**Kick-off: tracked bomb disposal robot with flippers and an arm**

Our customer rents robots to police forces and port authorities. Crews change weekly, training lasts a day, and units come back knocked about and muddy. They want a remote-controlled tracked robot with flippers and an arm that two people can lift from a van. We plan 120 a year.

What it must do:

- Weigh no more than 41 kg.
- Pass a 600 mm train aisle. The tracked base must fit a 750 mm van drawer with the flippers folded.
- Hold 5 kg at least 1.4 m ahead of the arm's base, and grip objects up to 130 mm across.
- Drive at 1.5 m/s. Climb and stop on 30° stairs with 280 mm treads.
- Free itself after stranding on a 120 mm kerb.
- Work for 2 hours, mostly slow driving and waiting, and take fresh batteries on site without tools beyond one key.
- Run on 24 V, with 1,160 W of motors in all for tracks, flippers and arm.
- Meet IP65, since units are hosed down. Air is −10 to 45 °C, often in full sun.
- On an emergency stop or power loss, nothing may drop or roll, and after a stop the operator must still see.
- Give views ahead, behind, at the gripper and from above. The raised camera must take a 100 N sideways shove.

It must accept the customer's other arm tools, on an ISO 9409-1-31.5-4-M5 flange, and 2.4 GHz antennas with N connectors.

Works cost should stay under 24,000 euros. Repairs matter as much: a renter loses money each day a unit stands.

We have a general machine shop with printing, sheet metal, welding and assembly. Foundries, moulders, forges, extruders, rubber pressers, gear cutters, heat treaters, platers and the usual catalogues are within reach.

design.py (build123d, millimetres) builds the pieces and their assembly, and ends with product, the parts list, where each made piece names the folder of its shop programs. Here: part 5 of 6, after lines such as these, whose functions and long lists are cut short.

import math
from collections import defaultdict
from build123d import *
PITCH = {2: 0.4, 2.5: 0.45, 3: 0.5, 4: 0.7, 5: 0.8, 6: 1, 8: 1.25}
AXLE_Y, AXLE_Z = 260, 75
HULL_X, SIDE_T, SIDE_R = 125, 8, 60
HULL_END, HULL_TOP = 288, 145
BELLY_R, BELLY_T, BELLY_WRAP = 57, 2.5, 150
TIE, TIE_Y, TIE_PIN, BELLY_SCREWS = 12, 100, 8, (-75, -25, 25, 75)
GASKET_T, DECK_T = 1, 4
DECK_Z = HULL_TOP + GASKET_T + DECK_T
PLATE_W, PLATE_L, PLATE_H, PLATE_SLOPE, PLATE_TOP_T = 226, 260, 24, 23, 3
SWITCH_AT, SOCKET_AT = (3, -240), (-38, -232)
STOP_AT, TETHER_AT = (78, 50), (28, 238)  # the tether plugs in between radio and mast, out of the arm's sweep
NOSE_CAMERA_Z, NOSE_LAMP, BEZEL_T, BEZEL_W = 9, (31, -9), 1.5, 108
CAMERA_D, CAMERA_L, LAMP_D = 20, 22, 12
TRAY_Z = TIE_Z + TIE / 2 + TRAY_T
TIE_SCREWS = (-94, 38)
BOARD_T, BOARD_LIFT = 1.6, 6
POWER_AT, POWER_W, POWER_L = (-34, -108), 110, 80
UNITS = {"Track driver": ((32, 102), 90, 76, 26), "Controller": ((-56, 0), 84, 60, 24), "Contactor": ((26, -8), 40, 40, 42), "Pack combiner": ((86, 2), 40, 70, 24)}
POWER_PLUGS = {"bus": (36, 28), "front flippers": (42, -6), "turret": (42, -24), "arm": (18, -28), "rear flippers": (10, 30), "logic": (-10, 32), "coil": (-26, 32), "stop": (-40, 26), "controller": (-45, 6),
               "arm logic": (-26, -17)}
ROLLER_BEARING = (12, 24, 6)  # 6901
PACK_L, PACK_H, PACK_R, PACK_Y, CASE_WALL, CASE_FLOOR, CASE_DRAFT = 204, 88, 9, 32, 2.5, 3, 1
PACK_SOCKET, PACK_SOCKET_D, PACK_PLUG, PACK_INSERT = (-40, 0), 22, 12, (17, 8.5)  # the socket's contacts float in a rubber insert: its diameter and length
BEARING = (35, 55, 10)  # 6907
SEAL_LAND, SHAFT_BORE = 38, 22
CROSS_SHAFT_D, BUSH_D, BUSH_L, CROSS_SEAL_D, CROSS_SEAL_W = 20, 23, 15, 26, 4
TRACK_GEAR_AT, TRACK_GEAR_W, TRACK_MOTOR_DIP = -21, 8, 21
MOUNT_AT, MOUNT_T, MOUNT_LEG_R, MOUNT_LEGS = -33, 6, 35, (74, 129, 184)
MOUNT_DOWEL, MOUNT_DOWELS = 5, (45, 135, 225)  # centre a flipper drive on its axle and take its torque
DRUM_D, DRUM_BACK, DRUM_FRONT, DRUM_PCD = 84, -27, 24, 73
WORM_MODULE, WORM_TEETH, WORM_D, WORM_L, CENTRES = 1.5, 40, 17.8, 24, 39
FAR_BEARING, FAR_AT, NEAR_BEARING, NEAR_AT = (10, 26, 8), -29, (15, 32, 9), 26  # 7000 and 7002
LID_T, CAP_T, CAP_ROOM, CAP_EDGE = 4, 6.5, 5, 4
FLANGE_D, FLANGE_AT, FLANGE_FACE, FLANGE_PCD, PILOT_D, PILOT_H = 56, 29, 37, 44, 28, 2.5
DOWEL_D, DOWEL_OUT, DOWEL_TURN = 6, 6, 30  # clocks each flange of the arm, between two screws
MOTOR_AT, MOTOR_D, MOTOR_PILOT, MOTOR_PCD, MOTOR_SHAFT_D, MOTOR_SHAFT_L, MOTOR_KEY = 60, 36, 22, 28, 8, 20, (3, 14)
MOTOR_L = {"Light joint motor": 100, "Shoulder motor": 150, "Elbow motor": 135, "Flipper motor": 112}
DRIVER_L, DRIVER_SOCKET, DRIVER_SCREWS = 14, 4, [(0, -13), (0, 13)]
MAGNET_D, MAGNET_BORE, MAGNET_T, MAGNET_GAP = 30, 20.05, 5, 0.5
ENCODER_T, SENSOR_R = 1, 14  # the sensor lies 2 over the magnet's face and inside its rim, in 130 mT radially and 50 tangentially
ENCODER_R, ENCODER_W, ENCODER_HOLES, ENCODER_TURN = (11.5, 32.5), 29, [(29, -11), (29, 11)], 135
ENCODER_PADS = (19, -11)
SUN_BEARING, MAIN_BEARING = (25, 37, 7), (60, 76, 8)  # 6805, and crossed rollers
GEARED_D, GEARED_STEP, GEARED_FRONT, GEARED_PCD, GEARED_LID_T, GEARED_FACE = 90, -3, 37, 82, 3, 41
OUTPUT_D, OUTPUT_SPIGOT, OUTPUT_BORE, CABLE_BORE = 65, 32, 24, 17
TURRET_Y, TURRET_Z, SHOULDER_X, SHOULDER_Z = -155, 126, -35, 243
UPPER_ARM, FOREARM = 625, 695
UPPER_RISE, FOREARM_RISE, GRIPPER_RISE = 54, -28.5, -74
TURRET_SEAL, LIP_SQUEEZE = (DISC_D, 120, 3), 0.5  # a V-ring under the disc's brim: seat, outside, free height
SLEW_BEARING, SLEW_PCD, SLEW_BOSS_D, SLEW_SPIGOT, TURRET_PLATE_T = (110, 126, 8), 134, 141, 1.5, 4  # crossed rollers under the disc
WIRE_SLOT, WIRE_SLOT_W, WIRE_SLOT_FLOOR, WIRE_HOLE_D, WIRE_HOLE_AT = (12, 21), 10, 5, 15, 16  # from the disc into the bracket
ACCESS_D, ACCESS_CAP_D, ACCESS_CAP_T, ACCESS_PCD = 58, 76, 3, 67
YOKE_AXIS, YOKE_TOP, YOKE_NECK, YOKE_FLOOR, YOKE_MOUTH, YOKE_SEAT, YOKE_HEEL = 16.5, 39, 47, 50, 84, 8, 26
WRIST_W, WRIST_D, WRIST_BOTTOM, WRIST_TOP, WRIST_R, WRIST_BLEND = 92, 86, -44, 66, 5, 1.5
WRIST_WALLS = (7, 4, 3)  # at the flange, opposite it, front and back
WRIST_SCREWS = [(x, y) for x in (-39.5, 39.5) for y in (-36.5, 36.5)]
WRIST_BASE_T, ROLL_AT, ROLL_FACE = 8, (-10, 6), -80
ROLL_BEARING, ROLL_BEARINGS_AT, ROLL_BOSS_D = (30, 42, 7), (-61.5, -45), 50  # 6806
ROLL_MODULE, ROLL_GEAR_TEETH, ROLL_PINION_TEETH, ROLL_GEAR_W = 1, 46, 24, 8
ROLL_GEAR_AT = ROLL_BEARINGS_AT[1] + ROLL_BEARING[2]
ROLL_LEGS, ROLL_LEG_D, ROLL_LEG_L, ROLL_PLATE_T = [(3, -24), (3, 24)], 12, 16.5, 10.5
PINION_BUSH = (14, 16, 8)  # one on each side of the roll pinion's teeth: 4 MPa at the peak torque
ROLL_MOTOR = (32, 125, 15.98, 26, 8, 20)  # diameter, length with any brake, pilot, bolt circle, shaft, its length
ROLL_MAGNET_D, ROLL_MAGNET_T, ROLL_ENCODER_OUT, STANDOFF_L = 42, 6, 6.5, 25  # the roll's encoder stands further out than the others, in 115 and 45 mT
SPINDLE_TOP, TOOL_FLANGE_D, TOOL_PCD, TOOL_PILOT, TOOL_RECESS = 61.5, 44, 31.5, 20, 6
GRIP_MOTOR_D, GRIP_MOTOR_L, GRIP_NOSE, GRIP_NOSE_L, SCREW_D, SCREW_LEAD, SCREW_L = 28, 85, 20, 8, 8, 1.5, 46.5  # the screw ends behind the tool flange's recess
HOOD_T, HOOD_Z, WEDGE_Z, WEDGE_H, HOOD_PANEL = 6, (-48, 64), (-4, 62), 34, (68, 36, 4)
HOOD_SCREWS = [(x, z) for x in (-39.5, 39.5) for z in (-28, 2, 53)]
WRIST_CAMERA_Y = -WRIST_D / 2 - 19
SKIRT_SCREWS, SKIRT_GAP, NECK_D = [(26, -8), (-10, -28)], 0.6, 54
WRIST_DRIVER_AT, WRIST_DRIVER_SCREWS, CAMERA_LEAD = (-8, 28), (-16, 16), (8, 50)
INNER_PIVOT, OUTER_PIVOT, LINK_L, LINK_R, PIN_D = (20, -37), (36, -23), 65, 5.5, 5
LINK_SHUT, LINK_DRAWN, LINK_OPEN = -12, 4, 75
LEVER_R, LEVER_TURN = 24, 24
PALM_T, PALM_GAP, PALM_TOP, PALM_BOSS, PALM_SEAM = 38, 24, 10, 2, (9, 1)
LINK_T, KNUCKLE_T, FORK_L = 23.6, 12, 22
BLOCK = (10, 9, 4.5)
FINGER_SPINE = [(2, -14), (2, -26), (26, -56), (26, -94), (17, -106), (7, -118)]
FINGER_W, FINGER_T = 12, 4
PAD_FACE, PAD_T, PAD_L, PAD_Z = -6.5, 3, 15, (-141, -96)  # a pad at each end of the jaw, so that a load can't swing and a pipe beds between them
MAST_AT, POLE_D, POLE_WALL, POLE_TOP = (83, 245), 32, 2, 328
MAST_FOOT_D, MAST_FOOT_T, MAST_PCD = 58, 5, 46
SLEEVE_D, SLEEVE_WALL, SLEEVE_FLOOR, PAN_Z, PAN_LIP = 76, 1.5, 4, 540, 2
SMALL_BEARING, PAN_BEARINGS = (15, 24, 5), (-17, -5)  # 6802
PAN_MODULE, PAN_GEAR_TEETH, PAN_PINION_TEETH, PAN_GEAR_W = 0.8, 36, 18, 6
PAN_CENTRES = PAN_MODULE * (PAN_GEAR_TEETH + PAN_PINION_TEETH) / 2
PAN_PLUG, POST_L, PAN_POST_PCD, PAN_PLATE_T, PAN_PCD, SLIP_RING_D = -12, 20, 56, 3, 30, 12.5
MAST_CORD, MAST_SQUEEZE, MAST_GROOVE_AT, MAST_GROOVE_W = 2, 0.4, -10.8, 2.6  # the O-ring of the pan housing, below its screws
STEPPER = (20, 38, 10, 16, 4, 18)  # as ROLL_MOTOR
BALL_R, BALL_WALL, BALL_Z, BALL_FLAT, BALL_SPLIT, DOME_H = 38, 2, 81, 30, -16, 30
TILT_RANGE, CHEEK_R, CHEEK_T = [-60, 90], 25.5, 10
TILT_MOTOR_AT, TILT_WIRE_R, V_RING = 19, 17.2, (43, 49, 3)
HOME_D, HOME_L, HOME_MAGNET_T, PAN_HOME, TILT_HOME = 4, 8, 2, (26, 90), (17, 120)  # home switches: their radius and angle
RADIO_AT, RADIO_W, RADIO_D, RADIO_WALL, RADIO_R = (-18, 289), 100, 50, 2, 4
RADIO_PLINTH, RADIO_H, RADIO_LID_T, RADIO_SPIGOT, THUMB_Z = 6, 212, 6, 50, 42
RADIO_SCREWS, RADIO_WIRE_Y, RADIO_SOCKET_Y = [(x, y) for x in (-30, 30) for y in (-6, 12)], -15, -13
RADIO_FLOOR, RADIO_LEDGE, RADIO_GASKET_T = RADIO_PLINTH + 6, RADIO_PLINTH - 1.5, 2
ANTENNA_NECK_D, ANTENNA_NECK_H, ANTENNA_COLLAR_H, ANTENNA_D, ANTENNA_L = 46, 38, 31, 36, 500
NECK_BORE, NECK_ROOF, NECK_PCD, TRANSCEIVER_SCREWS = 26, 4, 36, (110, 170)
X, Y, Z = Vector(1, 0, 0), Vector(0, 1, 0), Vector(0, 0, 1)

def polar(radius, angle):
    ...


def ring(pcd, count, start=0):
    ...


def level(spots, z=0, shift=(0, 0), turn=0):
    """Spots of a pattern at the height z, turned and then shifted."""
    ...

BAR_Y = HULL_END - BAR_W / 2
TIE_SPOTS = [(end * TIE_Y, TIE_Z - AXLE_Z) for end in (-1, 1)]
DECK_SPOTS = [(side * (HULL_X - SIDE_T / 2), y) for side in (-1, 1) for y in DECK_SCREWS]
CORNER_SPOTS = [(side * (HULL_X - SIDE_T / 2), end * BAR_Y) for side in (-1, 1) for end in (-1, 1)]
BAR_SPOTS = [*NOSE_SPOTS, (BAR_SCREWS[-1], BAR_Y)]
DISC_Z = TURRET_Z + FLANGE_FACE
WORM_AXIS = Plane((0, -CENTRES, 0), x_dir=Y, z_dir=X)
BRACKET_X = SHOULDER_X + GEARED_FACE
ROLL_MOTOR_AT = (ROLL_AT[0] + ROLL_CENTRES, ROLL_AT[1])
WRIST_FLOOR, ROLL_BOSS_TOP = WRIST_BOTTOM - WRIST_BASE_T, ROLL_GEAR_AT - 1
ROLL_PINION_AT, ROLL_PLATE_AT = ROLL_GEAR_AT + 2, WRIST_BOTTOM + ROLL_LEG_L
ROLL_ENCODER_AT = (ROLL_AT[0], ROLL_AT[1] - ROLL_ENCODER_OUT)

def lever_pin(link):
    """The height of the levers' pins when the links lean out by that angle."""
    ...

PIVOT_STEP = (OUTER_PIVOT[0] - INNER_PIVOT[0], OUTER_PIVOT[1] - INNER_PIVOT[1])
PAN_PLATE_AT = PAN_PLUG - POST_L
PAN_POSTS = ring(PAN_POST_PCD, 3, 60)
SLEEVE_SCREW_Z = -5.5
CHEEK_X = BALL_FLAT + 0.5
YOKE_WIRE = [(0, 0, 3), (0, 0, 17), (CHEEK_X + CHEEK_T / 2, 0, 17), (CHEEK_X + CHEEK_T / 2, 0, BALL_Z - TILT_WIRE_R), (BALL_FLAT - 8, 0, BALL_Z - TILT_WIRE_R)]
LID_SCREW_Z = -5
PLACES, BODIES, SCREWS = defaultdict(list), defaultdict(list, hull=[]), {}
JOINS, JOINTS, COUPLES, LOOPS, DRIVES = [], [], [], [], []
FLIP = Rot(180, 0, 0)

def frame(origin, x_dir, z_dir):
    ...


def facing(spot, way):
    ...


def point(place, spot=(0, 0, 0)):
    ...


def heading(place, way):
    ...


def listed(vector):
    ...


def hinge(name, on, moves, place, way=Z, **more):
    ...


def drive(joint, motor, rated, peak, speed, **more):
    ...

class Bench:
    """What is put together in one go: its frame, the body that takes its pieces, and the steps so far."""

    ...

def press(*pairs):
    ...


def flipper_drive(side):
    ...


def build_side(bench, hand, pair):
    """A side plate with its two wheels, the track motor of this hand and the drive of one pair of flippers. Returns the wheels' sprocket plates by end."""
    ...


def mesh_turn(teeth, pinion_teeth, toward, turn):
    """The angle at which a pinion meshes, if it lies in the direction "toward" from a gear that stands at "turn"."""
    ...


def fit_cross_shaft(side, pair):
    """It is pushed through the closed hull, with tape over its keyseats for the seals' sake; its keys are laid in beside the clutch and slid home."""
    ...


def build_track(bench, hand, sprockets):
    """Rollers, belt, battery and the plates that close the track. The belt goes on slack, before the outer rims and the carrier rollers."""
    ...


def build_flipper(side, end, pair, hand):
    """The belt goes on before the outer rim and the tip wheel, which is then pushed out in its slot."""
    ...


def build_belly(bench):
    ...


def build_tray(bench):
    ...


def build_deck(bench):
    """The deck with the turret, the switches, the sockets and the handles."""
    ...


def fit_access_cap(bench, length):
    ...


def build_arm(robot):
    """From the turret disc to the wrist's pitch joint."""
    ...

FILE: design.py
def build_wrist(bench):
    body = bench.put("Wrist body", way=X, travel=110)
    bench.put("Small cable bush", facing((CAMERA_LEAD[0], WRIST_WALLS[2] - WRIST_D / 2 - DECK_T, CAMERA_LEAD[1]), Y), -Y, 10, glue=body)
    bench.screw("Cap", 5, 14, [(WRIST_WALLS[0] - WRIST_W / 2, y, z) for y, z in ring(FLANGE_PCD, 6)], X)
    bench.put("Wrist driver", frame((WRIST_DRIVER_AT[0], WRIST_WALLS[2] - WRIST_D / 2, WRIST_DRIVER_AT[1]), X, Y), Z, 70)
    bench.screw("Countersunk", 3, 8, [(WRIST_DRIVER_AT[0] + x, -WRIST_D / 2, WRIST_DRIVER_AT[1]) for x in WRIST_DRIVER_SCREWS], -Y)
    unit = bench.aside()
    base = unit.put("Wrist base")
    axis = unit.at(Pos(ROLL_AT), "hand")
    rings = [axis.bearing("6806", ROLL_BEARINGS_AT[0], -Z, "hand", "wrist")]
    spindle = axis.put("Roll spindle", Pos(0, 0, ROLL_FACE), -Z, 80)
    rings.append(axis.bearing("6806", ROLL_BEARINGS_AT[1], Z, "hand", "wrist"))
    press(*[both for inner, outer in rings for both in ((inner, spindle), (outer, base))])
    top = ROLL_GEAR_AT + ROLL_GEAR_W + 2
    axis.key("Roll key", ROLL_BEARING[0], top - 5)
    gear = axis.put("Roll gear", Pos(0, 0, ROLL_GEAR_AT))
    axis.put("Circlip 30", Pos(0, 0, top), snap=spindle)
    axis.put("Roll magnet", Pos(0, 0, WRIST_BOTTOM + STANDOFF_L - MAGNET_GAP - ROLL_MAGNET_T), travel=20, glue=spindle)
    encoder = unit.at(ROLL_ENCODER)
    encoder.put_all("Standoff", [Pos(spot) for spot in level(ENCODER_HOLES, -STANDOFF_L)], travel=40)
    encoder.put("Encoder board", travel=20)
    encoder.screw("Button", 2.5, 6, level(ENCODER_HOLES, ENCODER_T))
    grip = axis.at(Pos(0, 0, ROLL_FACE + SPINDLE_TOP) * FLIP).motor("Grip motor", 0, "grip screw")
    shaft, spin = unit.at(Pos(ROLL_MOTOR_AT)), mesh_turn(ROLL_GEAR_TEETH, ROLL_PINION_TEETH, 0, 0)
    shaft.put("Pinion bush", Pos(0, 0, ROLL_BOSS_TOP - PINION_BUSH[2]), press=base)
    press(*[(pin, base) for pin in shaft.put_all("Tie pin", [Pos(spot) for spot in level(ROLL_LEGS, WRIST_BOTTOM - TIE_PIN / 2)])])
    pinion = shaft.put("Roll pinion", Pos(0, 0, ROLL_PINION_AT) * Rot(0, 0, spin), body="roll motor")
    plate = shaft.aside(Pos(0, 0, ROLL_PLATE_AT))
    plate.put("Pinion bush", way=-Z, press=plate.put("Roll motor plate"))
    motor = plate.at(Pos(0, 0, ROLL_PLATE_T) * FLIP).motor("Roll motor", -spin, "roll motor")
    plate.screw("Cap", 3, 10, level(ring(ROLL_MOTOR[3], 4, 45), ROLL_PLATE_T - 5), -Z)
    shaft.fit("roll drive", plate, Z, 140)
    shaft.screw("Countersunk", 4, 20, level(ROLL_LEGS, WRIST_FLOOR), -Z)
    bench.fit("roll unit", unit, -Z, 165)
    bench.screw("Countersunk", 4, 16, level(WRIST_SCREWS, WRIST_FLOOR), -Z)
    bench.put("Wrist skirt", way=-Z)
    bench.screw("Cap", 3, 10, level(SKIRT_SCREWS, WRIST_FLOOR - 4), -Z)
    fit_access_cap(bench.at(frame((WRIST_W / 2, 0, 0), Y, X)), 6)
    hood = bench.put("Camera hood", way=-Y)
    bench.screw("Button", 3, 8, [(x, -WRIST_D / 2 - HOOD_T + 2.5, z) for x, z in HOOD_SCREWS], -Y)
    bench.put("Camera", facing((0, WRIST_CAMERA_Y, WEDGE_Z[0]), -Z), -Z, 30, glue=hood)
    bench.put("Motor cover", Pos(0, 0, WRIST_TOP))
    bench.screw("Button", 3, 8, level(WRIST_SCREWS, WRIST_TOP + 3))
    hinge("wrist roll", "wrist", "hand", axis.place, range=[-180, 180])
    hinge("roll motor", "wrist", "roll motor", shaft.place)
    COUPLES.append({"follows": "roll motor", "drive": "wrist roll", "ratio": -ROLL_GEAR_TEETH / ROLL_PINION_TEETH, "between": [pinion, gear]})
    drive("wrist roll", motor, 10, 18, 60, brake=True)
    return grip


def fit_hubbed_gear(bench, piece, shaft, length, way):
    """A gear whose set screw bears on its shaft."""
    gear = bench.put(piece, way=way, travel=30)
    bench.screw("Set", 3, length, [(0, shaft / 2 + length, -3.5)], Y)
    return gear


def build_gripper(bench, motor):
    pin = lever_pin(LINK_DRAWN)
    unit = bench.aside()
    unit.put("Tool dowel", Pos(TOOL_PCD / 2, 0, -6), travel=20, press=unit.put("Palm"))
    plunger = unit.put("Plunger", Pos(0, 0, pin), Z, 50, "plunger")
    bench.fit("palm", unit, -Z, 60)
    bench.screw("Cap", 5, 10, level(ring(TOOL_PCD, 4, 45), 5 - PALM_TOP), -Z)
    for turn, hand in ((0, "left"), (180, "right")):
        side, body = bench.at(Rot(0, 0, turn) * Plane.XZ.location), f"{hand} finger"
        finger = side.aside(Pos(Vector(INNER_PIVOT) + polar(LINK_L, LINK_DRAWN - 90)), body)
        finger.put("Finger plate", Pos(0, 0, -KNUCKLE_T / 2 - FINGER_T))
        knuckle, tip = finger.put("Knuckle"), finger.put("Finger tip")
        finger.put_all("Finger spacer", [Pos(spot) for spot in level(FINGER_SPINE[2:4], -KNUCKLE_T / 2)])
        finger.put("Finger plate", Pos(0, 0, KNUCKLE_T / 2))
        for way in (-Z, Z):
            finger.screw("Button", 4, 8, [Vector(spot) + way * (KNUCKLE_T / 2 + FINGER_T) for spot in FINGER_SPINE], way)
        for y in (PAD_Z[0] + PAD_L / 2, PAD_Z[1] - PAD_L / 2):
            finger.put("Finger pad", frame((PAD_FACE, y, 0), Y, X), -X, 10, glue=tip)
        for piece, spot in (("Drive link", (0, 0)), ("Outer link", PIVOT_STEP)):
            finger.put(piece, Pos(spot) * Rot(0, 0, LINK_DRAWN) * Pos(0, LINK_L, 0), Y, 30, f"{hand} {piece.lower()}")
            finger.put("Knuckle pin", Pos(*spot, -12), Z, 30, press=knuckle)
        block, lever = f"{hand} slide block", finger.at(Pos(Vector(polar(LINK_L, LINK_DRAWN + 90)) + polar(LEVER_R, 180 - LEVER_TURN + LINK_DRAWN)))
        lever.put("Lever pin", Pos(0, 0, LINK_T / 2) * FLIP, Z, 20, f"{hand} drive link", press=f"Drive link-{len(PLACES['Drive link'])}")
        lever.put("Slide block", Pos(0, 0, KNUCKLE_T / 2), -Z, 20, block)
        side.fit(body, finger, X, 60)
        for link, spot in ((f"{hand} drive link", INNER_PIVOT), (f"{hand} outer link", OUTER_PIVOT)):
            side.put("Palm pin", Pos(*spot, -20), Z, 45, press="Palm-1")
            hinge(link, "hand", link, side.place * Pos(spot))
        hinge(body, f"{hand} drive link", body, finger.place)
        JOINTS.append({"name": block, "type": "slide", "on": "plunger", "moves": block, "at": listed(point(lever.place)), "axis": listed(heading(side.place, X))})
        across = listed(heading(side.place, Z))
        LOOPS.append({"between": [body, f"{hand} outer link"], "at": listed(point(finger.place, PIVOT_STEP)), "axis": across})
        LOOPS.append({"between": [f"{hand} drive link", block], "at": listed(point(lever.place, Z * (KNUCKLE_T - BLOCK[2]) / 2)), "axis": across})
    JOINTS.append({"name": "grip", "type": "slide", "on": "hand", "moves": "plunger", "at": listed(point(bench.place, Z * pin)), "axis": listed(heading(bench.place, -Z)), "range": GRIP_RANGE})
    hinge("grip screw", "hand", "grip screw", bench.place, -Z)
    COUPLES.append({"follows": "grip screw", "drive": "grip", "ratio": -360 / SCREW_LEAD, "between": [motor[1], plunger]})
    drive("grip", motor, 1000, 1400, 5)


def build_mast(robot):
    post, bench = robot.at(Pos(MAST_AT)), robot.aside(Pos(MAST_AT))
    post.put("Deck plug", Pos(0, 0, DECK_Z))
    foot = post.put("Mast foot", Pos(0, 0, DECK_Z), glue="Deck-1")  # flange sealant; the screws carry the load
    post.screw("Cap", 4, 10, level(ring(MAST_PCD, 4, 45), DECK_Z + MAST_FOOT_T))
    pole = post.put("Mast pole", Pos(0, 0, DECK_Z + MAST_FOOT_T), glue=foot)
    floor = bench.put("Sleeve floor", Pos(0, 0, POLE_TOP), glue=pole)
    bench.put("Mast sleeve", Pos(0, 0, POLE_TOP + SLEEVE_FLOOR), glue=floor)
    head = bench.aside(Pos(0, 0, PAN_Z))
    housing = head.put("Pan housing")
    head.put("Mast seal", Pos(0, 0, MAST_GROOVE_AT + MAST_GROOVE_W / 2), -Z, 15)
    head.put("Home switch", Pos(*polar(*PAN_HOME), -HOME_L), travel=15, glue=housing)
    rings = [head.bearing("6802", PAN_BEARINGS[1], Z, "mast head", "hull")]
    shaft = head.put("Pan shaft", body="mast head")
    rings.append(head.bearing("6802", PAN_BEARINGS[0], -Z, "mast head", "hull"))
    press(*[both for inner, outer in rings for both in ((inner, shaft), (outer, housing))])
    gear = fit_hubbed_gear(head.at(Pos(0, 0, PAN_BEARINGS[0] - 7) * FLIP, "mast head"), "Pan gear", SMALL_BEARING[0], 4, Z)
    head.put_all("Post", [Pos(spot) for spot in level(PAN_POSTS, PAN_PLATE_AT)], -Z)
    unit = head.aside(Pos(0, 0, PAN_PLATE_AT))
    plate = unit.put("Pan motor plate")
    unit.put("Small cable bush", Pos(*polar(*PAN_HOME), -PAN_PLATE_T), travel=10, glue=plate)
    stepper = unit.at(Pos(PAN_CENTRES, 0, -PAN_PLATE_T) * Rot(0, 0, 90))
    motor = stepper.motor("Stepper", 0, "pan motor")
    stepper.screw("Cap", 2, 6, level(ring(STEPPER[3], 2), PAN_PLATE_T))
    spin = mesh_turn(PAN_GEAR_TEETH, PAN_PINION_TEETH, 0, 0)
    pinion = fit_hubbed_gear(unit.at(Pos(PAN_CENTRES, 0, PAN_GEAR_W + 2.5) * Rot(0, 0, spin) * FLIP, "pan motor"), "Pan pinion", STEPPER[4], 3, -Z)
    slip = [unit.copy(piece, Pos(0, 0, -PAN_PLATE_T), body) for piece, body in (("Slip ring", "hull"), ("Slip ring rotor", "mast head"))]
    unit.step(slip, -Z, 30)
    JOINS.extend([[slip[0], plate, "glue"], [slip[1], shaft, "glue"]])
    head.fit("pan drive", unit, -Z, 40)
    head.screw("Cap", 4, 30, level(PAN_POSTS, PAN_PLATE_AT - PAN_PLATE_T), -Z)
    dome = head.at(body="mast head")
    top = dome.aside()
    yoke = top.put("Mast yoke", glue=shaft)  # bedded on sealant
    top.put("Home magnet", Pos(*polar(*PAN_HOME), 1), -Z, 10, glue=yoke)
    top.put("Home magnet", BALL * Pos(*polar(*TILT_HOME), CHEEK_X), -X, 10, glue=yoke)
    dome.fit("mast yoke", top)
    dome.screw("Cap", 3, 10, level(ring(PAN_PCD, 3, 60), 12))
    ball = head.aside(BALL, "camera ball")
    shell = ball.put("Camera ball")
    tilt = ball.at(Pos(0, 0, TILT_MOTOR_AT)).motor("Stepper", 0, "mast head")
    ball.screw("Cap", 2, 6, level(ring(STEPPER[3], 2), TILT_MOTOR_AT + 3))
    pivot = ball.aside(body="mast head")
    trunnion = pivot.put("Trunnion", Rot(0, 0, 90))
    inner, outer = pivot.bearing("6802", BALL_FLAT - SMALL_BEARING[2], -Z, "mast head", "camera ball")
    press((inner, trunnion))
    ball.fit("trunnion and bearing", pivot, Z, 60)
    ball.put("Camera", facing((4 - BALL_R, 0, 0), -X), -X, 30, glue=shell)
    ball.put("Home switch", Pos(*polar(*TILT_HOME), BALL_FLAT - HOME_L), travel=15, glue=shell)
    ball.put("V-ring", Pos(0, 0, CHEEK_X - V_RING[2] + LIP_SQUEEZE), travel=20)
    ball.put("Ball cap", way=-Z, glue=shell)
    head.fit("camera ball", ball, -X, 60)
    JOINS.extend([[outer, shell, "glue"], [trunnion, yoke, "glue"]])
    dome.screw("Set", 3, 16, [(CHEEK_X + 3.5, 0, BALL_Z + STEPPER[4] / 2 + 16)])
    bench.fit("mast head", head, Z, 90)
    for way in level(ring(2, 3)):
        bench.screw("Button", 3, 6, [way * SLEEVE_D / 2 + Z * (PAN_Z + SLEEVE_SCREW_Z)], way)
    robot.fit("mast", bench, Z, 700)
    hinge("mast pan", "hull", "mast head", head.place)
    hinge("pan motor", "hull", "pan motor", stepper.place)
    hinge("mast tilt", "mast head", "camera ball", ball.place, -Z, range=TILT_RANGE)
    COUPLES.append({"follows": "pan motor", "drive": "mast pan", "ratio": -PAN_GEAR_TEETH / PAN_PINION_TEETH, "between": [pinion, gear]})
    drive("mast pan", motor, 0.9, 1.2, 60)
    drive("mast tilt", tilt, 0.5, 0.7, 40)


def build_radio(bench):
    bench.screw("Cap", 4, 20, level([spot for spot in RADIO_SCREWS if spot[1] < 0], RADIO_FLOOR - 4))
    bench.put("Deck plug", Pos(0, RADIO_SOCKET_Y, RADIO_FLOOR))
    case = bench.aside(Pos(0, 0, RADIO_PLINTH))
    case.put("Radio case")
    case.put("Transceiver", frame((0, RADIO_D / 2 - RADIO_WALL, sum(TRANSCEIVER_SCREWS) / 2), Z, -Y), Z, 130)
    case.screw("Button", 4, 8, [(0, RADIO_D / 2, z) for z in TRANSCEIVER_SCREWS], Y)
    lid = case.aside(Pos(0, 0, RADIO_H))
    lid.put("Large cable bush", glue=lid.put("Radio lid"))
    neck = lid.aside(Pos(0, 0, RADIO_LID_T))
    neck.put("Antenna neck")
    neck.put("Antenna jack", Pos(0, 0, ANTENNA_NECK_H - NECK_ROOF), -Z)
    neck.put("Jack nut", Pos(0, 0, ANTENNA_NECK_H), travel=20)
    lid.fit("antenna neck", neck)
    lid.screw("Cap", 4, 12, level(ring(NECK_PCD, 4, 45)), -Z)
    case.fit("radio lid", lid)
    for way in (-X, X):
        case.screw("Button", 4, 8, [way * RADIO_W / 2 + Z * (RADIO_H + LID_SCREW_Z)], way)
    bench.fit("radio", case)
    for way in (-X, X):
        bench.put("Thumb screw", facing(way * RADIO_W / 2 + Z * THUMB_Z, way), way, 20)
    top = Pos(0, 0, RADIO_PLINTH + RADIO_H + RADIO_LID_T + ANTENNA_NECK_H)
    both = [bench.copy("Antenna collar", top), bench.copy("Antenna", top)]
    bench.step(both, Z, 30)
    JOINS.append([*both, "glue"])


def forward(rise):
    y, z = polar(1, rise)
    return Vector(0, -y, z)


ELBOW_BEND, WRIST_BEND = UPPER_RISE - FOREARM_RISE, FOREARM_RISE - GRIPPER_RISE
GRIP_RANGE = [round(lever_pin(LINK_DRAWN) - lever_pin(link), 2) for link in (LINK_SHUT, LINK_OPEN)]
SIDES = {"left": frame((HULL_X, 0, AXLE_Z), Y, X), "right": frame((-HULL_X, 0, AXLE_Z), -Y, -X)}
TURRET = frame((0, TURRET_Y, TURRET_Z), Y, Z)
SHOULDER = frame((SHOULDER_X, TURRET_Y, SHOULDER_Z), forward(UPPER_RISE), X)
ELBOW = frame(point(SHOULDER, X * UPPER_ARM), -forward(UPPER_RISE), -X)
YOKE = frame(point(ELBOW, Z * GEARED_FACE), forward(FOREARM_RISE), -X)
PITCH_JOINT = frame(point(YOKE, (FOREARM, 0, YOKE_AXIS)), -forward(FOREARM_RISE), X) * Pos(0, CENTRES, 0)
WRIST = frame(point(PITCH_JOINT, Z * (FLANGE_FACE + WRIST_W / 2)), X, -forward(GRIPPER_RISE))
HAND = WRIST * Pos(*ROLL_AT, ROLL_FACE)
ROLL_ENCODER = Pos(*ROLL_ENCODER_AT, WRIST_BOTTOM + STANDOFF_L) * Rot(0, 0, -90)
BALL = frame((0, 0, BALL_Z), Y, X)


def build_robot():
    """Fills the lists above, and returns the order of assembly."""
    robot = Bench(Pos(), "hull")
    left, right = robot.aside(SIDES["left"]), robot.aside(SIDES["right"])
    belly = robot.aside(Pos(0, 0, AXLE_Z))
    sprockets = {"left": build_side(left, "left", "front"), "right": build_side(right, "right", "rear")}
    build_belly(belly)
    robot.fit("left side", left)
    robot.fit("belly", belly, -X, 420)
    robot.fit("right side", right, -X, 300)
    for place, pair in zip(SIDES.values(), ("front", "rear")):
        robot.at(place).screw("Cap", 5, 20, level(TIE_SPOTS))
        fit_cross_shaft(robot.at(place), pair)
    for (hand, place), pairs in zip(SIDES.items(), (("front", "rear"), ("rear", "front"))):
        build_track(robot.at(place), hand, sprockets[hand])
        for end, pair in zip((-1, 1), pairs):
            build_flipper(robot.at(place), end, pair, hand)
    tray, deck = robot.aside(Pos(0, 0, TRAY_Z)), robot.aside(Pos(0, 0, DECK_Z))
    build_tray(tray)
    robot.fit("tray", tray, Z, 160)
    robot.screw("Cap", 4, 8, [(end * x, -end * TIE_Y, TRAY_Z) for end in (-1, 1) for x in TIE_SCREWS])
    for turn, bar in zip((180, 0), robot.put_all("Cross bar", [Pos(0, end * BAR_Y, HULL_TOP) for end in (-1, 1)])):
        bead = robot.copy("Seam bead", Rot(0, 0, turn) * Pos(0, AXLE_Y, AXLE_Z))
        robot.steps.append({"put": [bead], "in_place": "poured"})
        JOINS.extend([*pair, "glue"] for pair in ((bead, "Belly-1"), (bead, bar), (bar, "Side plate-1"), (bar, "Side plate-2")))  # sealant
    robot.put("Deck gasket", Pos(0, 0, HULL_TOP))
    build_deck(deck)
    robot.fit("deck", deck, Z, 150)
    robot.screw("Button", 4, 12, level(DECK_SPOTS + BAR_SPOTS, DECK_Z))
    robot.screw("Button", 4, 22, level(CORNER_SPOTS, DECK_Z))
    build_arm(robot)
    build_gripper(robot.at(HAND, "hand"), build_wrist(robot.at(WRIST, "wrist")))
    build_mast(robot)
    build_radio(robot.at(Pos(*RADIO_AT, DECK_Z)))
    return robot.steps


# ---------------------------------------------------------------- cables

BEND = 3.2  # radius, in diameters
RED, DARK, GREY, WHITE = "red plastic", "black rubber", "grey plastic", "white plastic"
ARM_LEADS = [(2.1, RED, -3.6), (2.1, DARK, -1.45), (2.2, GREY, 0.75), (1.3, WHITE, 2.55)]  # diameter, finish, place in the row: motor plus, minus, data, logic plus
ENCODER_LEAD, ROW_MIDDLE = (1.5, GREY, 4), -0.7


def on(body, place, *spots):
    return [(body, point(place, spot)) for spot in spots]


def in_hull(*spots):
    return on("hull", Pos(), *spots)


def cable(d, finish, way, radius=0):
    """A cable along straight runs between corners (body, point), each corner rounded."""
    runs = [(b - a).normalized() for (_, a), (_, b) in zip(way, way[1:])]
    through = [[way[0][0], listed(way[0][1]), listed(runs[0])]]
    for (body, corner), before, after in zip(way[1:], runs, runs[1:]):
        reach = max(max(BEND * d, radius) * math.tan(math.radians(before.get_angle(after)) / 2), 1)
        through += [[body, listed(corner - before * reach), listed(before)], [body, listed(corner + after * reach), listed(after)]]
    return {"d": d, "finish": finish, "through": through + [[way[-1][0], listed(way[-1][1]), listed(runs[-1])]]}


def driver_socket(motor):
    return MOTOR_AT + MOTOR_L[motor] + DRIVER_L + DRIVER_SOCKET


def past_motor(body, place, motor, row):
    """From under a drive's cap, through the housing's channel and along the motor, to the driver."""
    y, under, beside, end = -CENTRES - row, DRUM_BACK - CAP_ROOM / 2, -math.sqrt(20**2 - row**2), driver_socket(motor)
    return on(body, place, (11.5 - 0.7 * row, -31.5 - 0.7 * row, under), (19.5, -36.2 - row, under), (28.5, y, beside), (end + 10, y, beside), (end + 10, y, -4.5), (end, y, -4.5))


def through_drive(body, place, motor, row):
    """From a drive's hollow shaft to its driver."""
    return on(body, place, (-0.94 * row, -0.33 * row, DRUM_BACK - CAP_ROOM / 2)) + past_motor(body, place, motor, row)


def onward(body, place, motor, row):
    """Out of a driver's second socket, along the tube."""
    return on(body, place, (driver_socket(motor), -CENTRES - row, 4.5))


def plug(name, height, across=0):
    """Straight up from a plug of the power board."""
    x, y = POWER_PLUGS[name]
    return [Vector(POWER_AT[0] + x + across, POWER_AT[1] + y, z) for z in (TRAY_Z + BOARD_LIFT + BOARD_T, height)]


def terminal(name, x, y, height):
    """Straight up from the top of a unit on the tray."""
    (at_x, at_y), _, _, tall = UNITS[name]
    return [Vector(at_x + x, at_y + y, z) for z in (TRAY_Z + tall, height)]


def link_up(d, finish, start, end, *between):
    return cable(d, finish, in_hull(*start, *between, *end[::-1]))


def coil(body, place, reach, start, pitch, turns):
    """Spare length, wound loosely round a frame's z axis."""
    return on(body, place, *[(*polar(reach, 90 * (k + 1)), start + pitch * k / 4) for k in range(4 * turns + 1)])


def arm_cables():
    """They are threaded with their crimped contacts bare, and get their plugs' housings afterwards. The coils let each drive be plugged in outside its tube."""
    cables, hole = [], BRACKET_X + WIRE_HOLE_AT
    for d, finish, row in ARM_LEADS:
        y = TURRET_Y + row - ROW_MIDDLE
        low = 66 + 1.5 * row
        start = terminal("Controller", 12, -22, 68) if finish == GREY else plug("arm logic", low) if finish == WHITE else plug("arm", low, 2 * row + 5)
        turret = on("turret", Pos(0, y, DISC_Z), (0, 0, -20), (4, 0, 6), (hole, 0, 11), (hole, 0, SHOULDER_Z - DISC_Z - ACCESS_D / 2 - 14))
        cables.append(cable(d, finish, in_hull(*start, (-100, -128, low), (-80, y, low), (0, y, low)) + turret))
        bracket = on("turret", Pos(hole, y, SHOULDER_Z), (0, 0, 12 - ACCESS_D / 2), (0, 0, 0))
        cables.append(cable(d, finish, bracket + through_drive("upper arm", SHOULDER, "Shoulder motor", row)))
        tube = SHOULDER * WORM_AXIS.location * Pos(-row, 0, -1.5 * row)
        spare = on("upper arm", tube, (0, 4.5, 250)) + coil("upper arm", tube, 19, 268, 26, 4) + on("upper arm", tube, (0, -4.5, 388))
        cables.append(cable(d, finish, onward("upper arm", SHOULDER, "Shoulder motor", row) + spare + onward("upper arm", ELBOW, "Elbow motor", row)))
        tube = PITCH_JOINT * WORM_AXIS.location * Pos(-row, 0, 1.5 * row)
        yoke = on("forearm", YOKE, (0, row - ROW_MIDDLE, YOKE_AXIS), (150, row - ROW_MIDDLE, YOKE_AXIS))
        spare = on("forearm", tube, (row, 4 * row, 440), (0, 0, 350)) + coil("forearm", tube, 19, 330, -26, 4) + on("forearm", tube, (0, 4.5, 205))
        cables.append(cable(d, finish, through_drive("upper arm", ELBOW, "Elbow motor", row)[::-1] + yoke + spare + onward("forearm", PITCH_JOINT, "Light joint motor", row)))
        wrist = on("wrist", WRIST, (-29, 0, -row), (-29, -18, -row), (-16 + row, -35, -row), (-16 + row, -35, WRIST_DRIVER_AT[1] - 15))
        cables.append(cable(d, finish, through_drive("forearm", PITCH_JOINT, "Light joint motor", row)[::-1] + wrist))
    d, finish, row = ENCODER_LEAD
    pads = Vector(ENCODER_PADS[0], -ENCODER_PADS[1], DRUM_BACK - ENCODER_T - d / 2).rotate(Axis.Z, ENCODER_TURN)
    for body, place, motor in (("upper arm", SHOULDER, "Shoulder motor"), ("upper arm", ELBOW, "Elbow motor"), ("forearm", PITCH_JOINT, "Light joint motor")):
        cables.append(cable(d, finish, on(body, place, pads, (-25, -6, pads.Z), (-10, -23, pads.Z)) + past_motor(body, place, motor, row)))
    pads = point(TURRET, pads)
    cables.append(link_up(d, finish, [pads, (30, pads.Y - 8, pads.Z - 4)], [point(TURRET, (driver_socket("Light joint motor") + x, -CENTRES, -4.5)) for x in (0, 12)], (45, -150, 93), (39, 35, 96)))
    top, bottom = WRIST_DRIVER_AT[1] + 15, WRIST_DRIVER_AT[1] - 15
    (x, y), (roll_x, roll_y), (lead_x, lead_z) = ROLL_AT, ROLL_MOTOR_AT, CAMERA_LEAD
    roll_top = ROLL_PLATE_AT + ROLL_PLATE_T + ROLL_MOTOR[1]
    cables.append(cable(d, finish, on("wrist", WRIST * ROLL_ENCODER, *[(*ENCODER_PADS, z) for z in (ENCODER_T, 10)]) + on("wrist", WRIST, (-4, -35, 0), (-4, -35, bottom))))
    cables.append(cable(2.5, DARK, on("wrist", WRIST, (0, -35, top), (0, -35, 53), (14, -15, 60), (14, -15, roll_top + 15), (roll_x, roll_y, roll_top + 15), (roll_x, roll_y, roll_top))))
    spare = coil("wrist", WRIST * Pos(ROLL_AT) * Rot(0, 0, -90), 15, 116, -12, 2)
    cables.append(cable(2.5, DARK, on("wrist", WRIST, (x, -35, top), (x, -35, 53), (x, -16, 60), (x, -16, 116)) + spare + on("hand", HAND, *[(0, 0, SPINDLE_TOP + GRIP_MOTOR_L + z) for z in (13, 0)])))
    cables.append(cable(2, GREY, on("wrist", WRIST, (lead_x, -33, top), (lead_x, -33, lead_z), (lead_x, -55, lead_z), (0, WRIST_CAMERA_Y, 32), (0, WRIST_CAMERA_Y, WEDGE_Z[0] + CAMERA_L - 2.5))))
    return cables

def hull_cables():
    """What hangs on the deck is led round by the right side plate, so that the deck can be stood on that edge while the leads are plugged in."""
    socket_z, switch_z, wall = AXLE_Z + PACK_Y, DECK_Z + PLATE_H - 38, 25 - HULL_X
    pack = {side: [[(side * x, side * PACK_SOCKET[0] + y, socket_z) for x in (HULL_X - 14, HULL_X - 36)] for y in (-3.5, 3.5)] for side in (-1, 1)}
    switch = [[(SWITCH_AT[0] + x, SWITCH_AT[1], z) for z in (switch_z, low)] for x, low in ((-5, 112), (5, 102))]
    charge = [[(SOCKET_AT[0] + x, SOCKET_AT[1], z) for z in (DECK_Z + PLATE_H - 18, low)] for x, low in ((-3, 132), (3, 126))]
    cables = [
        link_up(4.5, RED, pack[1][0], terminal("Pack combiner", 10, -4, 80), (89, -32, 90)),
        link_up(4.5, RED, pack[-1][0], terminal("Pack combiner", 0, 26, 88), (0, 40, 92)),
        link_up(4.5, DARK, pack[1][1], terminal("Track driver", 38, -28, 100), (72, -10, 104)),
        link_up(4.5, DARK, pack[-1][1], terminal("Track driver", 28, -28, 84), (0, 56, 84)),
        link_up(3.5, DARK, terminal("Pack combiner", 12, 28, 76), terminal("Track driver", 38, -18, 76)),
        link_up(6, RED, terminal("Pack combiner", -8, -22, 88), switch[0], (0, -58, 92), (wall, -75, 112), (wall, -215, 112)),
        link_up(6, RED, terminal("Contactor", -12, -12, 100), switch[1], (wall + 8, -55, 102), (wall + 8, -210, 102)),
        link_up(6, RED, terminal("Contactor", -14, 14, 100), terminal("Track driver", -14, -28, 100)),
        link_up(4.5, RED, terminal("Track driver", -36, -28, 78), plug("bus", 78, -3.5)),
        link_up(4.5, DARK, terminal("Track driver", -30, -20, 78), plug("bus", 78, 3.5)),
        link_up(2.5, RED, terminal("Contactor", -15, -4, 88), plug("logic", 72), (-10, -14, 88)),
        link_up(2.5, GREY, terminal("Contactor", -15, 4, 88), plug("coil", 78), (-30, -6, 88)),
        link_up(2.5, GREY, [(*STOP_AT, z) for z in (DECK_Z - 30, 108)], plug("stop", 84), (0, 66, 108), (wall + 20, 15, 112), (wall + 20, -40, 90)),
        link_up(4, DARK, terminal("Controller", -32, -20, 76), plug("controller", 76)),
        link_up(2.5, GREY, terminal("Controller", 34, 22, 70), terminal("Track driver", -40, -14, 70)),
        link_up(9, DARK, [(-10, 195, 77.4), (-10, 195, 110)], terminal("Track driver", -10, 26, 110)),
        link_up(9, DARK, [(35, -173, 50), (35, -140, 50)], [(56, y, 43) for y in (64, -34)], (35, -74, 45)),
        link_up(5.5, DARK, [point(TURRET, (driver_socket("Light joint motor") + x, -CENTRES, 4.5)) for x in (0, 24)], plug("turret", 78), (wall, 12, 134), (wall, -100, 126), (-54, -132, 78)),
        link_up(3, GREY, charge[0], terminal("Controller", -10, -22, 120), (wall - 6, -200, 132), (wall - 6, -60, 120)),
        link_up(4, DARK, charge[1], terminal("Pack combiner", 8, -28, 80), (wall - 8, -210, 122), (wall - 8, -44, 86), (0, -60, 86), (60, -56, 94)),
    ]
    for turn, pair, side in ((0, "front flippers", SIDES["left"]), (180, "rear flippers", SIDES["right"])):
        start = [point(flipper_drive(side), (driver_socket("Flipper motor") + x, -CENTRES, 0)) for x in (0, 26)]
        cables.append(link_up(5.5, DARK, start, plug(pair, 92 if turn else 72), start[1] + Z * 46))
        nose, back = Rot(0, 0, turn) * Pos(0, -AXLE_Y, AXLE_Z), -BELLY_R - 6 + CAMERA_L - 2.5
        way = [point(nose, spot) for spot in ((0, back, NOSE_CAMERA_Z), (0, back + 8, NOSE_CAMERA_Z), (-40, back + 12, 17), (-40, 60, 13))]
        cables.append(link_up(2, GREY, way, terminal("Controller", 0, 22 if turn else -22, 82)))
        for end in (-1, 1):
            x, z = end * NOSE_LAMP[0], NOSE_LAMP[1]
            cables.append(cable(1.5, DARK, on("hull", nose, (x, -BELLY_R + 8, z), (x, -BELLY_R + 12.5, z), (end * 17, back + 1, z), (end * 5, back + 7, 4), (end * 5, back, 4))))
        board = side * Pos(AXLE_Y, 0, MOUNT_AT) * Rot(0, 0, TRACK_MOTOR_DIP + 180) * FLIP
        way = [point(board, (*ENCODER_PADS, z)) for z in (ENCODER_T, 14)]
        cables.append(link_up(1.5, GREY, way, terminal("Controller", -20, -22 if turn else 22, 94), (way[1].X, way[1].Y * 0.85, 94)))
    cables.append(link_up(3, GREY, terminal("Controller", -30, 22, 134), [(*TETHER_AT, z) for z in (DECK_Z - 18, 112)], (wall, 70, 134), (-5, 175, 134), (10, 215, 112)))
    cables.append(link_up(5, DARK, terminal("Controller", 20, 22, 126), [(*MAST_AT, z) for z in (DECK_Z - 10, 120)], (wall, 85, 126), (-20, 170, 124)))
    cables.append(link_up(4, DARK, terminal("Controller", 10, 22, 118), [(RADIO_AT[0], RADIO_AT[1] + RADIO_WIRE_Y, z) for z in (DECK_Z + RADIO_FLOOR - 10, 116)], (wall, 100, 118), (-30, 190, 116)))
    return cables


def mast_cables():
    foot, head, cables = Pos(*MAST_AT, DECK_Z), Pos(*MAST_AT, PAN_Z), []
    under, floor = PAN_PLATE_AT - PAN_PLATE_T, POLE_TOP - DECK_Z
    for d, finish, x, end in ((4, DARK, -1.5, (0, 0, under - 17)), (2.5, GREY, 2, (PAN_CENTRES, 0, under - STEPPER[1]))):
        spare = coil("hull", foot * Pos(x, 0, 0), 26, floor + 45 + 1.5 * x, 22, 2)
        cables.append(cable(d, finish, on("hull", foot, (x, 0, 38), (x, 0, floor + 15 + 1.5 * x)) + spare + on("hull", head, Vector(end) - Z * 24, end)))
    home, motor = Vector(polar(*PAN_HOME)), Vector(PAN_CENTRES, 5, under - STEPPER[1])
    cables.append(cable(1.5, GREY, on("hull", head, home - Z * HOME_L, home + Z * (motor.Z - 8), motor - Z * 8, motor)))
    phases = [(1.2, row, [(-6, y, BALL_Z - 19), (-6, y, BALL_Z - STEPPER[0] / 2)]) for row, y in ((0.35, -0.7), (1.55, 0.7))]  # a twisted pair for each winding
    for d, row, end in [(1.8, -1.15, [(0, -16, BALL_Z - 20), (0, -16, BALL_Z - CAMERA_D / 2)]), *phases]:
        way = on("mast head", head * Pos(0, row, 0), (0, 0, PAN_PLATE_AT + 9), *YOKE_WIRE[1:-1], (12, 0, BALL_Z - TILT_WIRE_R))
        cables.append(cable(d, GREY, way + on("camera ball", head, *end), radius=8))
    home = Vector(polar(*TILT_HOME))
    cables.append(cable(1.2, GREY, on("camera ball", head * BALL, home + Z * (BALL_FLAT - HOME_L), home + Z * 12, (-17, 16, 0), (-17, CAMERA_D / 2, 0))))
    radio, inside, front = Pos(*RADIO_AT, DECK_Z + RADIO_PLINTH), RADIO_D / 2 - RADIO_WALL - 11, RADIO_SOCKET_Y
    low, high, jack = sum(TRANSCEIVER_SCREWS) / 2 - 48, sum(TRANSCEIVER_SCREWS) / 2 + 48, RADIO_H + RADIO_LID_T + ANTENNA_NECK_H - NECK_ROOF - 14
    cables.append(cable(4, DARK, on("hull", radio, (0, front, RADIO_FLOOR - RADIO_PLINTH + 38), (0, front, 76), (30, front, 76), (30, inside, 24), (-28, inside, 24), (-28, inside, low))))
    cables.append(cable(3, GREY, on("hull", radio, (-22, inside, high), (-22, inside, high + 11), (-22, front, high + 11), (-22, front, 120), (0, front, 120), (0, front, high - 5), (0, 0, RADIO_H - 8), (0, 0, jack))))
    return cables


# ---------------------------------------------------------------- pieces

AL, HARD_AL, SHEET_AL, STEEL, POM = "aluminium 6061-T6", "aluminium 7075-T6", "aluminium 5052-H32", "alloy steel 42CrMo4", "acetal (POM)"
BLACK, POWDER = "black anodised", "#1d1f23 paint"
MADE = [
    (AL, BLACK, "Side plate, Belly, Cross bar, Deck, Arm plate, Handle arm, Handle grip, Sprocket plate, Hub carrier, Tension plate, Track plate, Flipper plate, Shaft cap, Drive lid, Drive cap, Turret disc, Shoulder bracket, "
                "Geared lid, Access cap, Upper arm tube, Forearm tube, Elbow yoke, Wrist body, Wrist base, Palm, Mast foot, Mast pole, Sleeve floor, Mast sleeve, Pan housing, Radio shoe, Radio case, Radio lid, Antenna neck"),
    (AL, "aluminium", "Tie bar, Motor mount, Drive spacer, Turret plate, Clamp ring, Cable tube, Motor flange, Motor sleeve, Roll motor plate, Pan motor plate"),
    (HARD_AL, BLACK, "Track hub, Flipper shaft, Flipper hub, Road axle, Carrier axle, Tip axle, Joint shaft, Planet carrier, Output flange, Roll spindle, Drive link, Outer link, Knuckle, Finger plate, Finger tip, Pan shaft, Trunnion"),
    (SHEET_AL, "aluminium", "Tray"),
    ("aluminium A356", POWDER, "Worm housing, Geared housing"),
    (STEEL, "blackened steel", "Track gear, Track pinion, Roll gear, Roll pinion, Ring gear, Wheel hub, Slide block"),
    ("case-hardening steel 16MnCr5", "steel", "Worm, Sun gear, Planet"),
    ("phosphor bronze", "bronze", "Plunger"),
    ("brass C360", "brass", "Pan gear, Pan pinion"),
    (POM, "black plastic", "Track rim, Flipper rim, Roller, Tip wheel"),
    ("PA12", "black plastic", "Flipper slider, Camera bezel, Vent cover, Battery door, Wrist skirt, Motor cover, Camera hood, Mast yoke, Camera ball, Ball cap"),
    ("ABS", "black plastic", "Battery case"),
    ("rubber NR", "black rubber", "Track, Flipper belt"),
    ("rubber EPDM", "black rubber", "Deck gasket, Finger pad"),
    ("foam", "black rubber", "Battery pad"),
    ("FR4", "green plastic", "Power board, Encoder board"),
]
BEARINGS = {"6907": (BEARING, 77), "6806": (ROLL_BEARING, 25), "6802": (SMALL_BEARING, 7), "7000": (FAR_BEARING, 19), "7002": (NEAR_BEARING, 31), "6805": (SUN_BEARING, 21), "6901": (ROLLER_BEARING, 11),
            "CRB 60": (MAIN_BEARING, 90), "CRB 110": (SLEW_BEARING, 150)}
SEALS = {"Joint seal": (SEAL_LAND, 48, LID_T), "Hub seal": (SEAL_LAND, BEARING[1], 7), "Shaft seal": (CROSS_SHAFT_D, CROSS_SEAL_D, CROSS_SEAL_W), "Output seal": (OUTPUT_D, OUTPUT_D + 7, 4)}
DOWELS = {"Palm pin": (PIN_D, 40), "Knuckle pin": (PIN_D, 24), "Lever pin": (PIN_D, 10), "Flange dowel": (DOWEL_D, FLANGE_FACE - FLANGE_AT + DOWEL_OUT), "Mount dowel": (MOUNT_DOWEL, 32), "Tool dowel": (PIN_D, 10)}
TRANSCEIVER_HOLES = [(z - sum(TRANSCEIVER_SCREWS) / 2, 0) for z in TRANSCEIVER_SCREWS]
WRIST_DRIVER_HOLES = [(x, 0) for x in WRIST_DRIVER_SCREWS]


def thread(male, d, start, end, pitch=None):
    return {"male": male, "d": d, "pitch": pitch or PITCH[d], "from": listed(Vector(start)), "to": listed(Vector(end))}


def bought(name, material, finish, grams, *threads):
    return {"bought": name, "material": material, "finish": finish, "grams": grams, **({"threads": list(threads)} if threads else {})}


def panel_thread(d, length):
    return thread(True, d, (0, 0, 0), (0, 0, -length), 1)
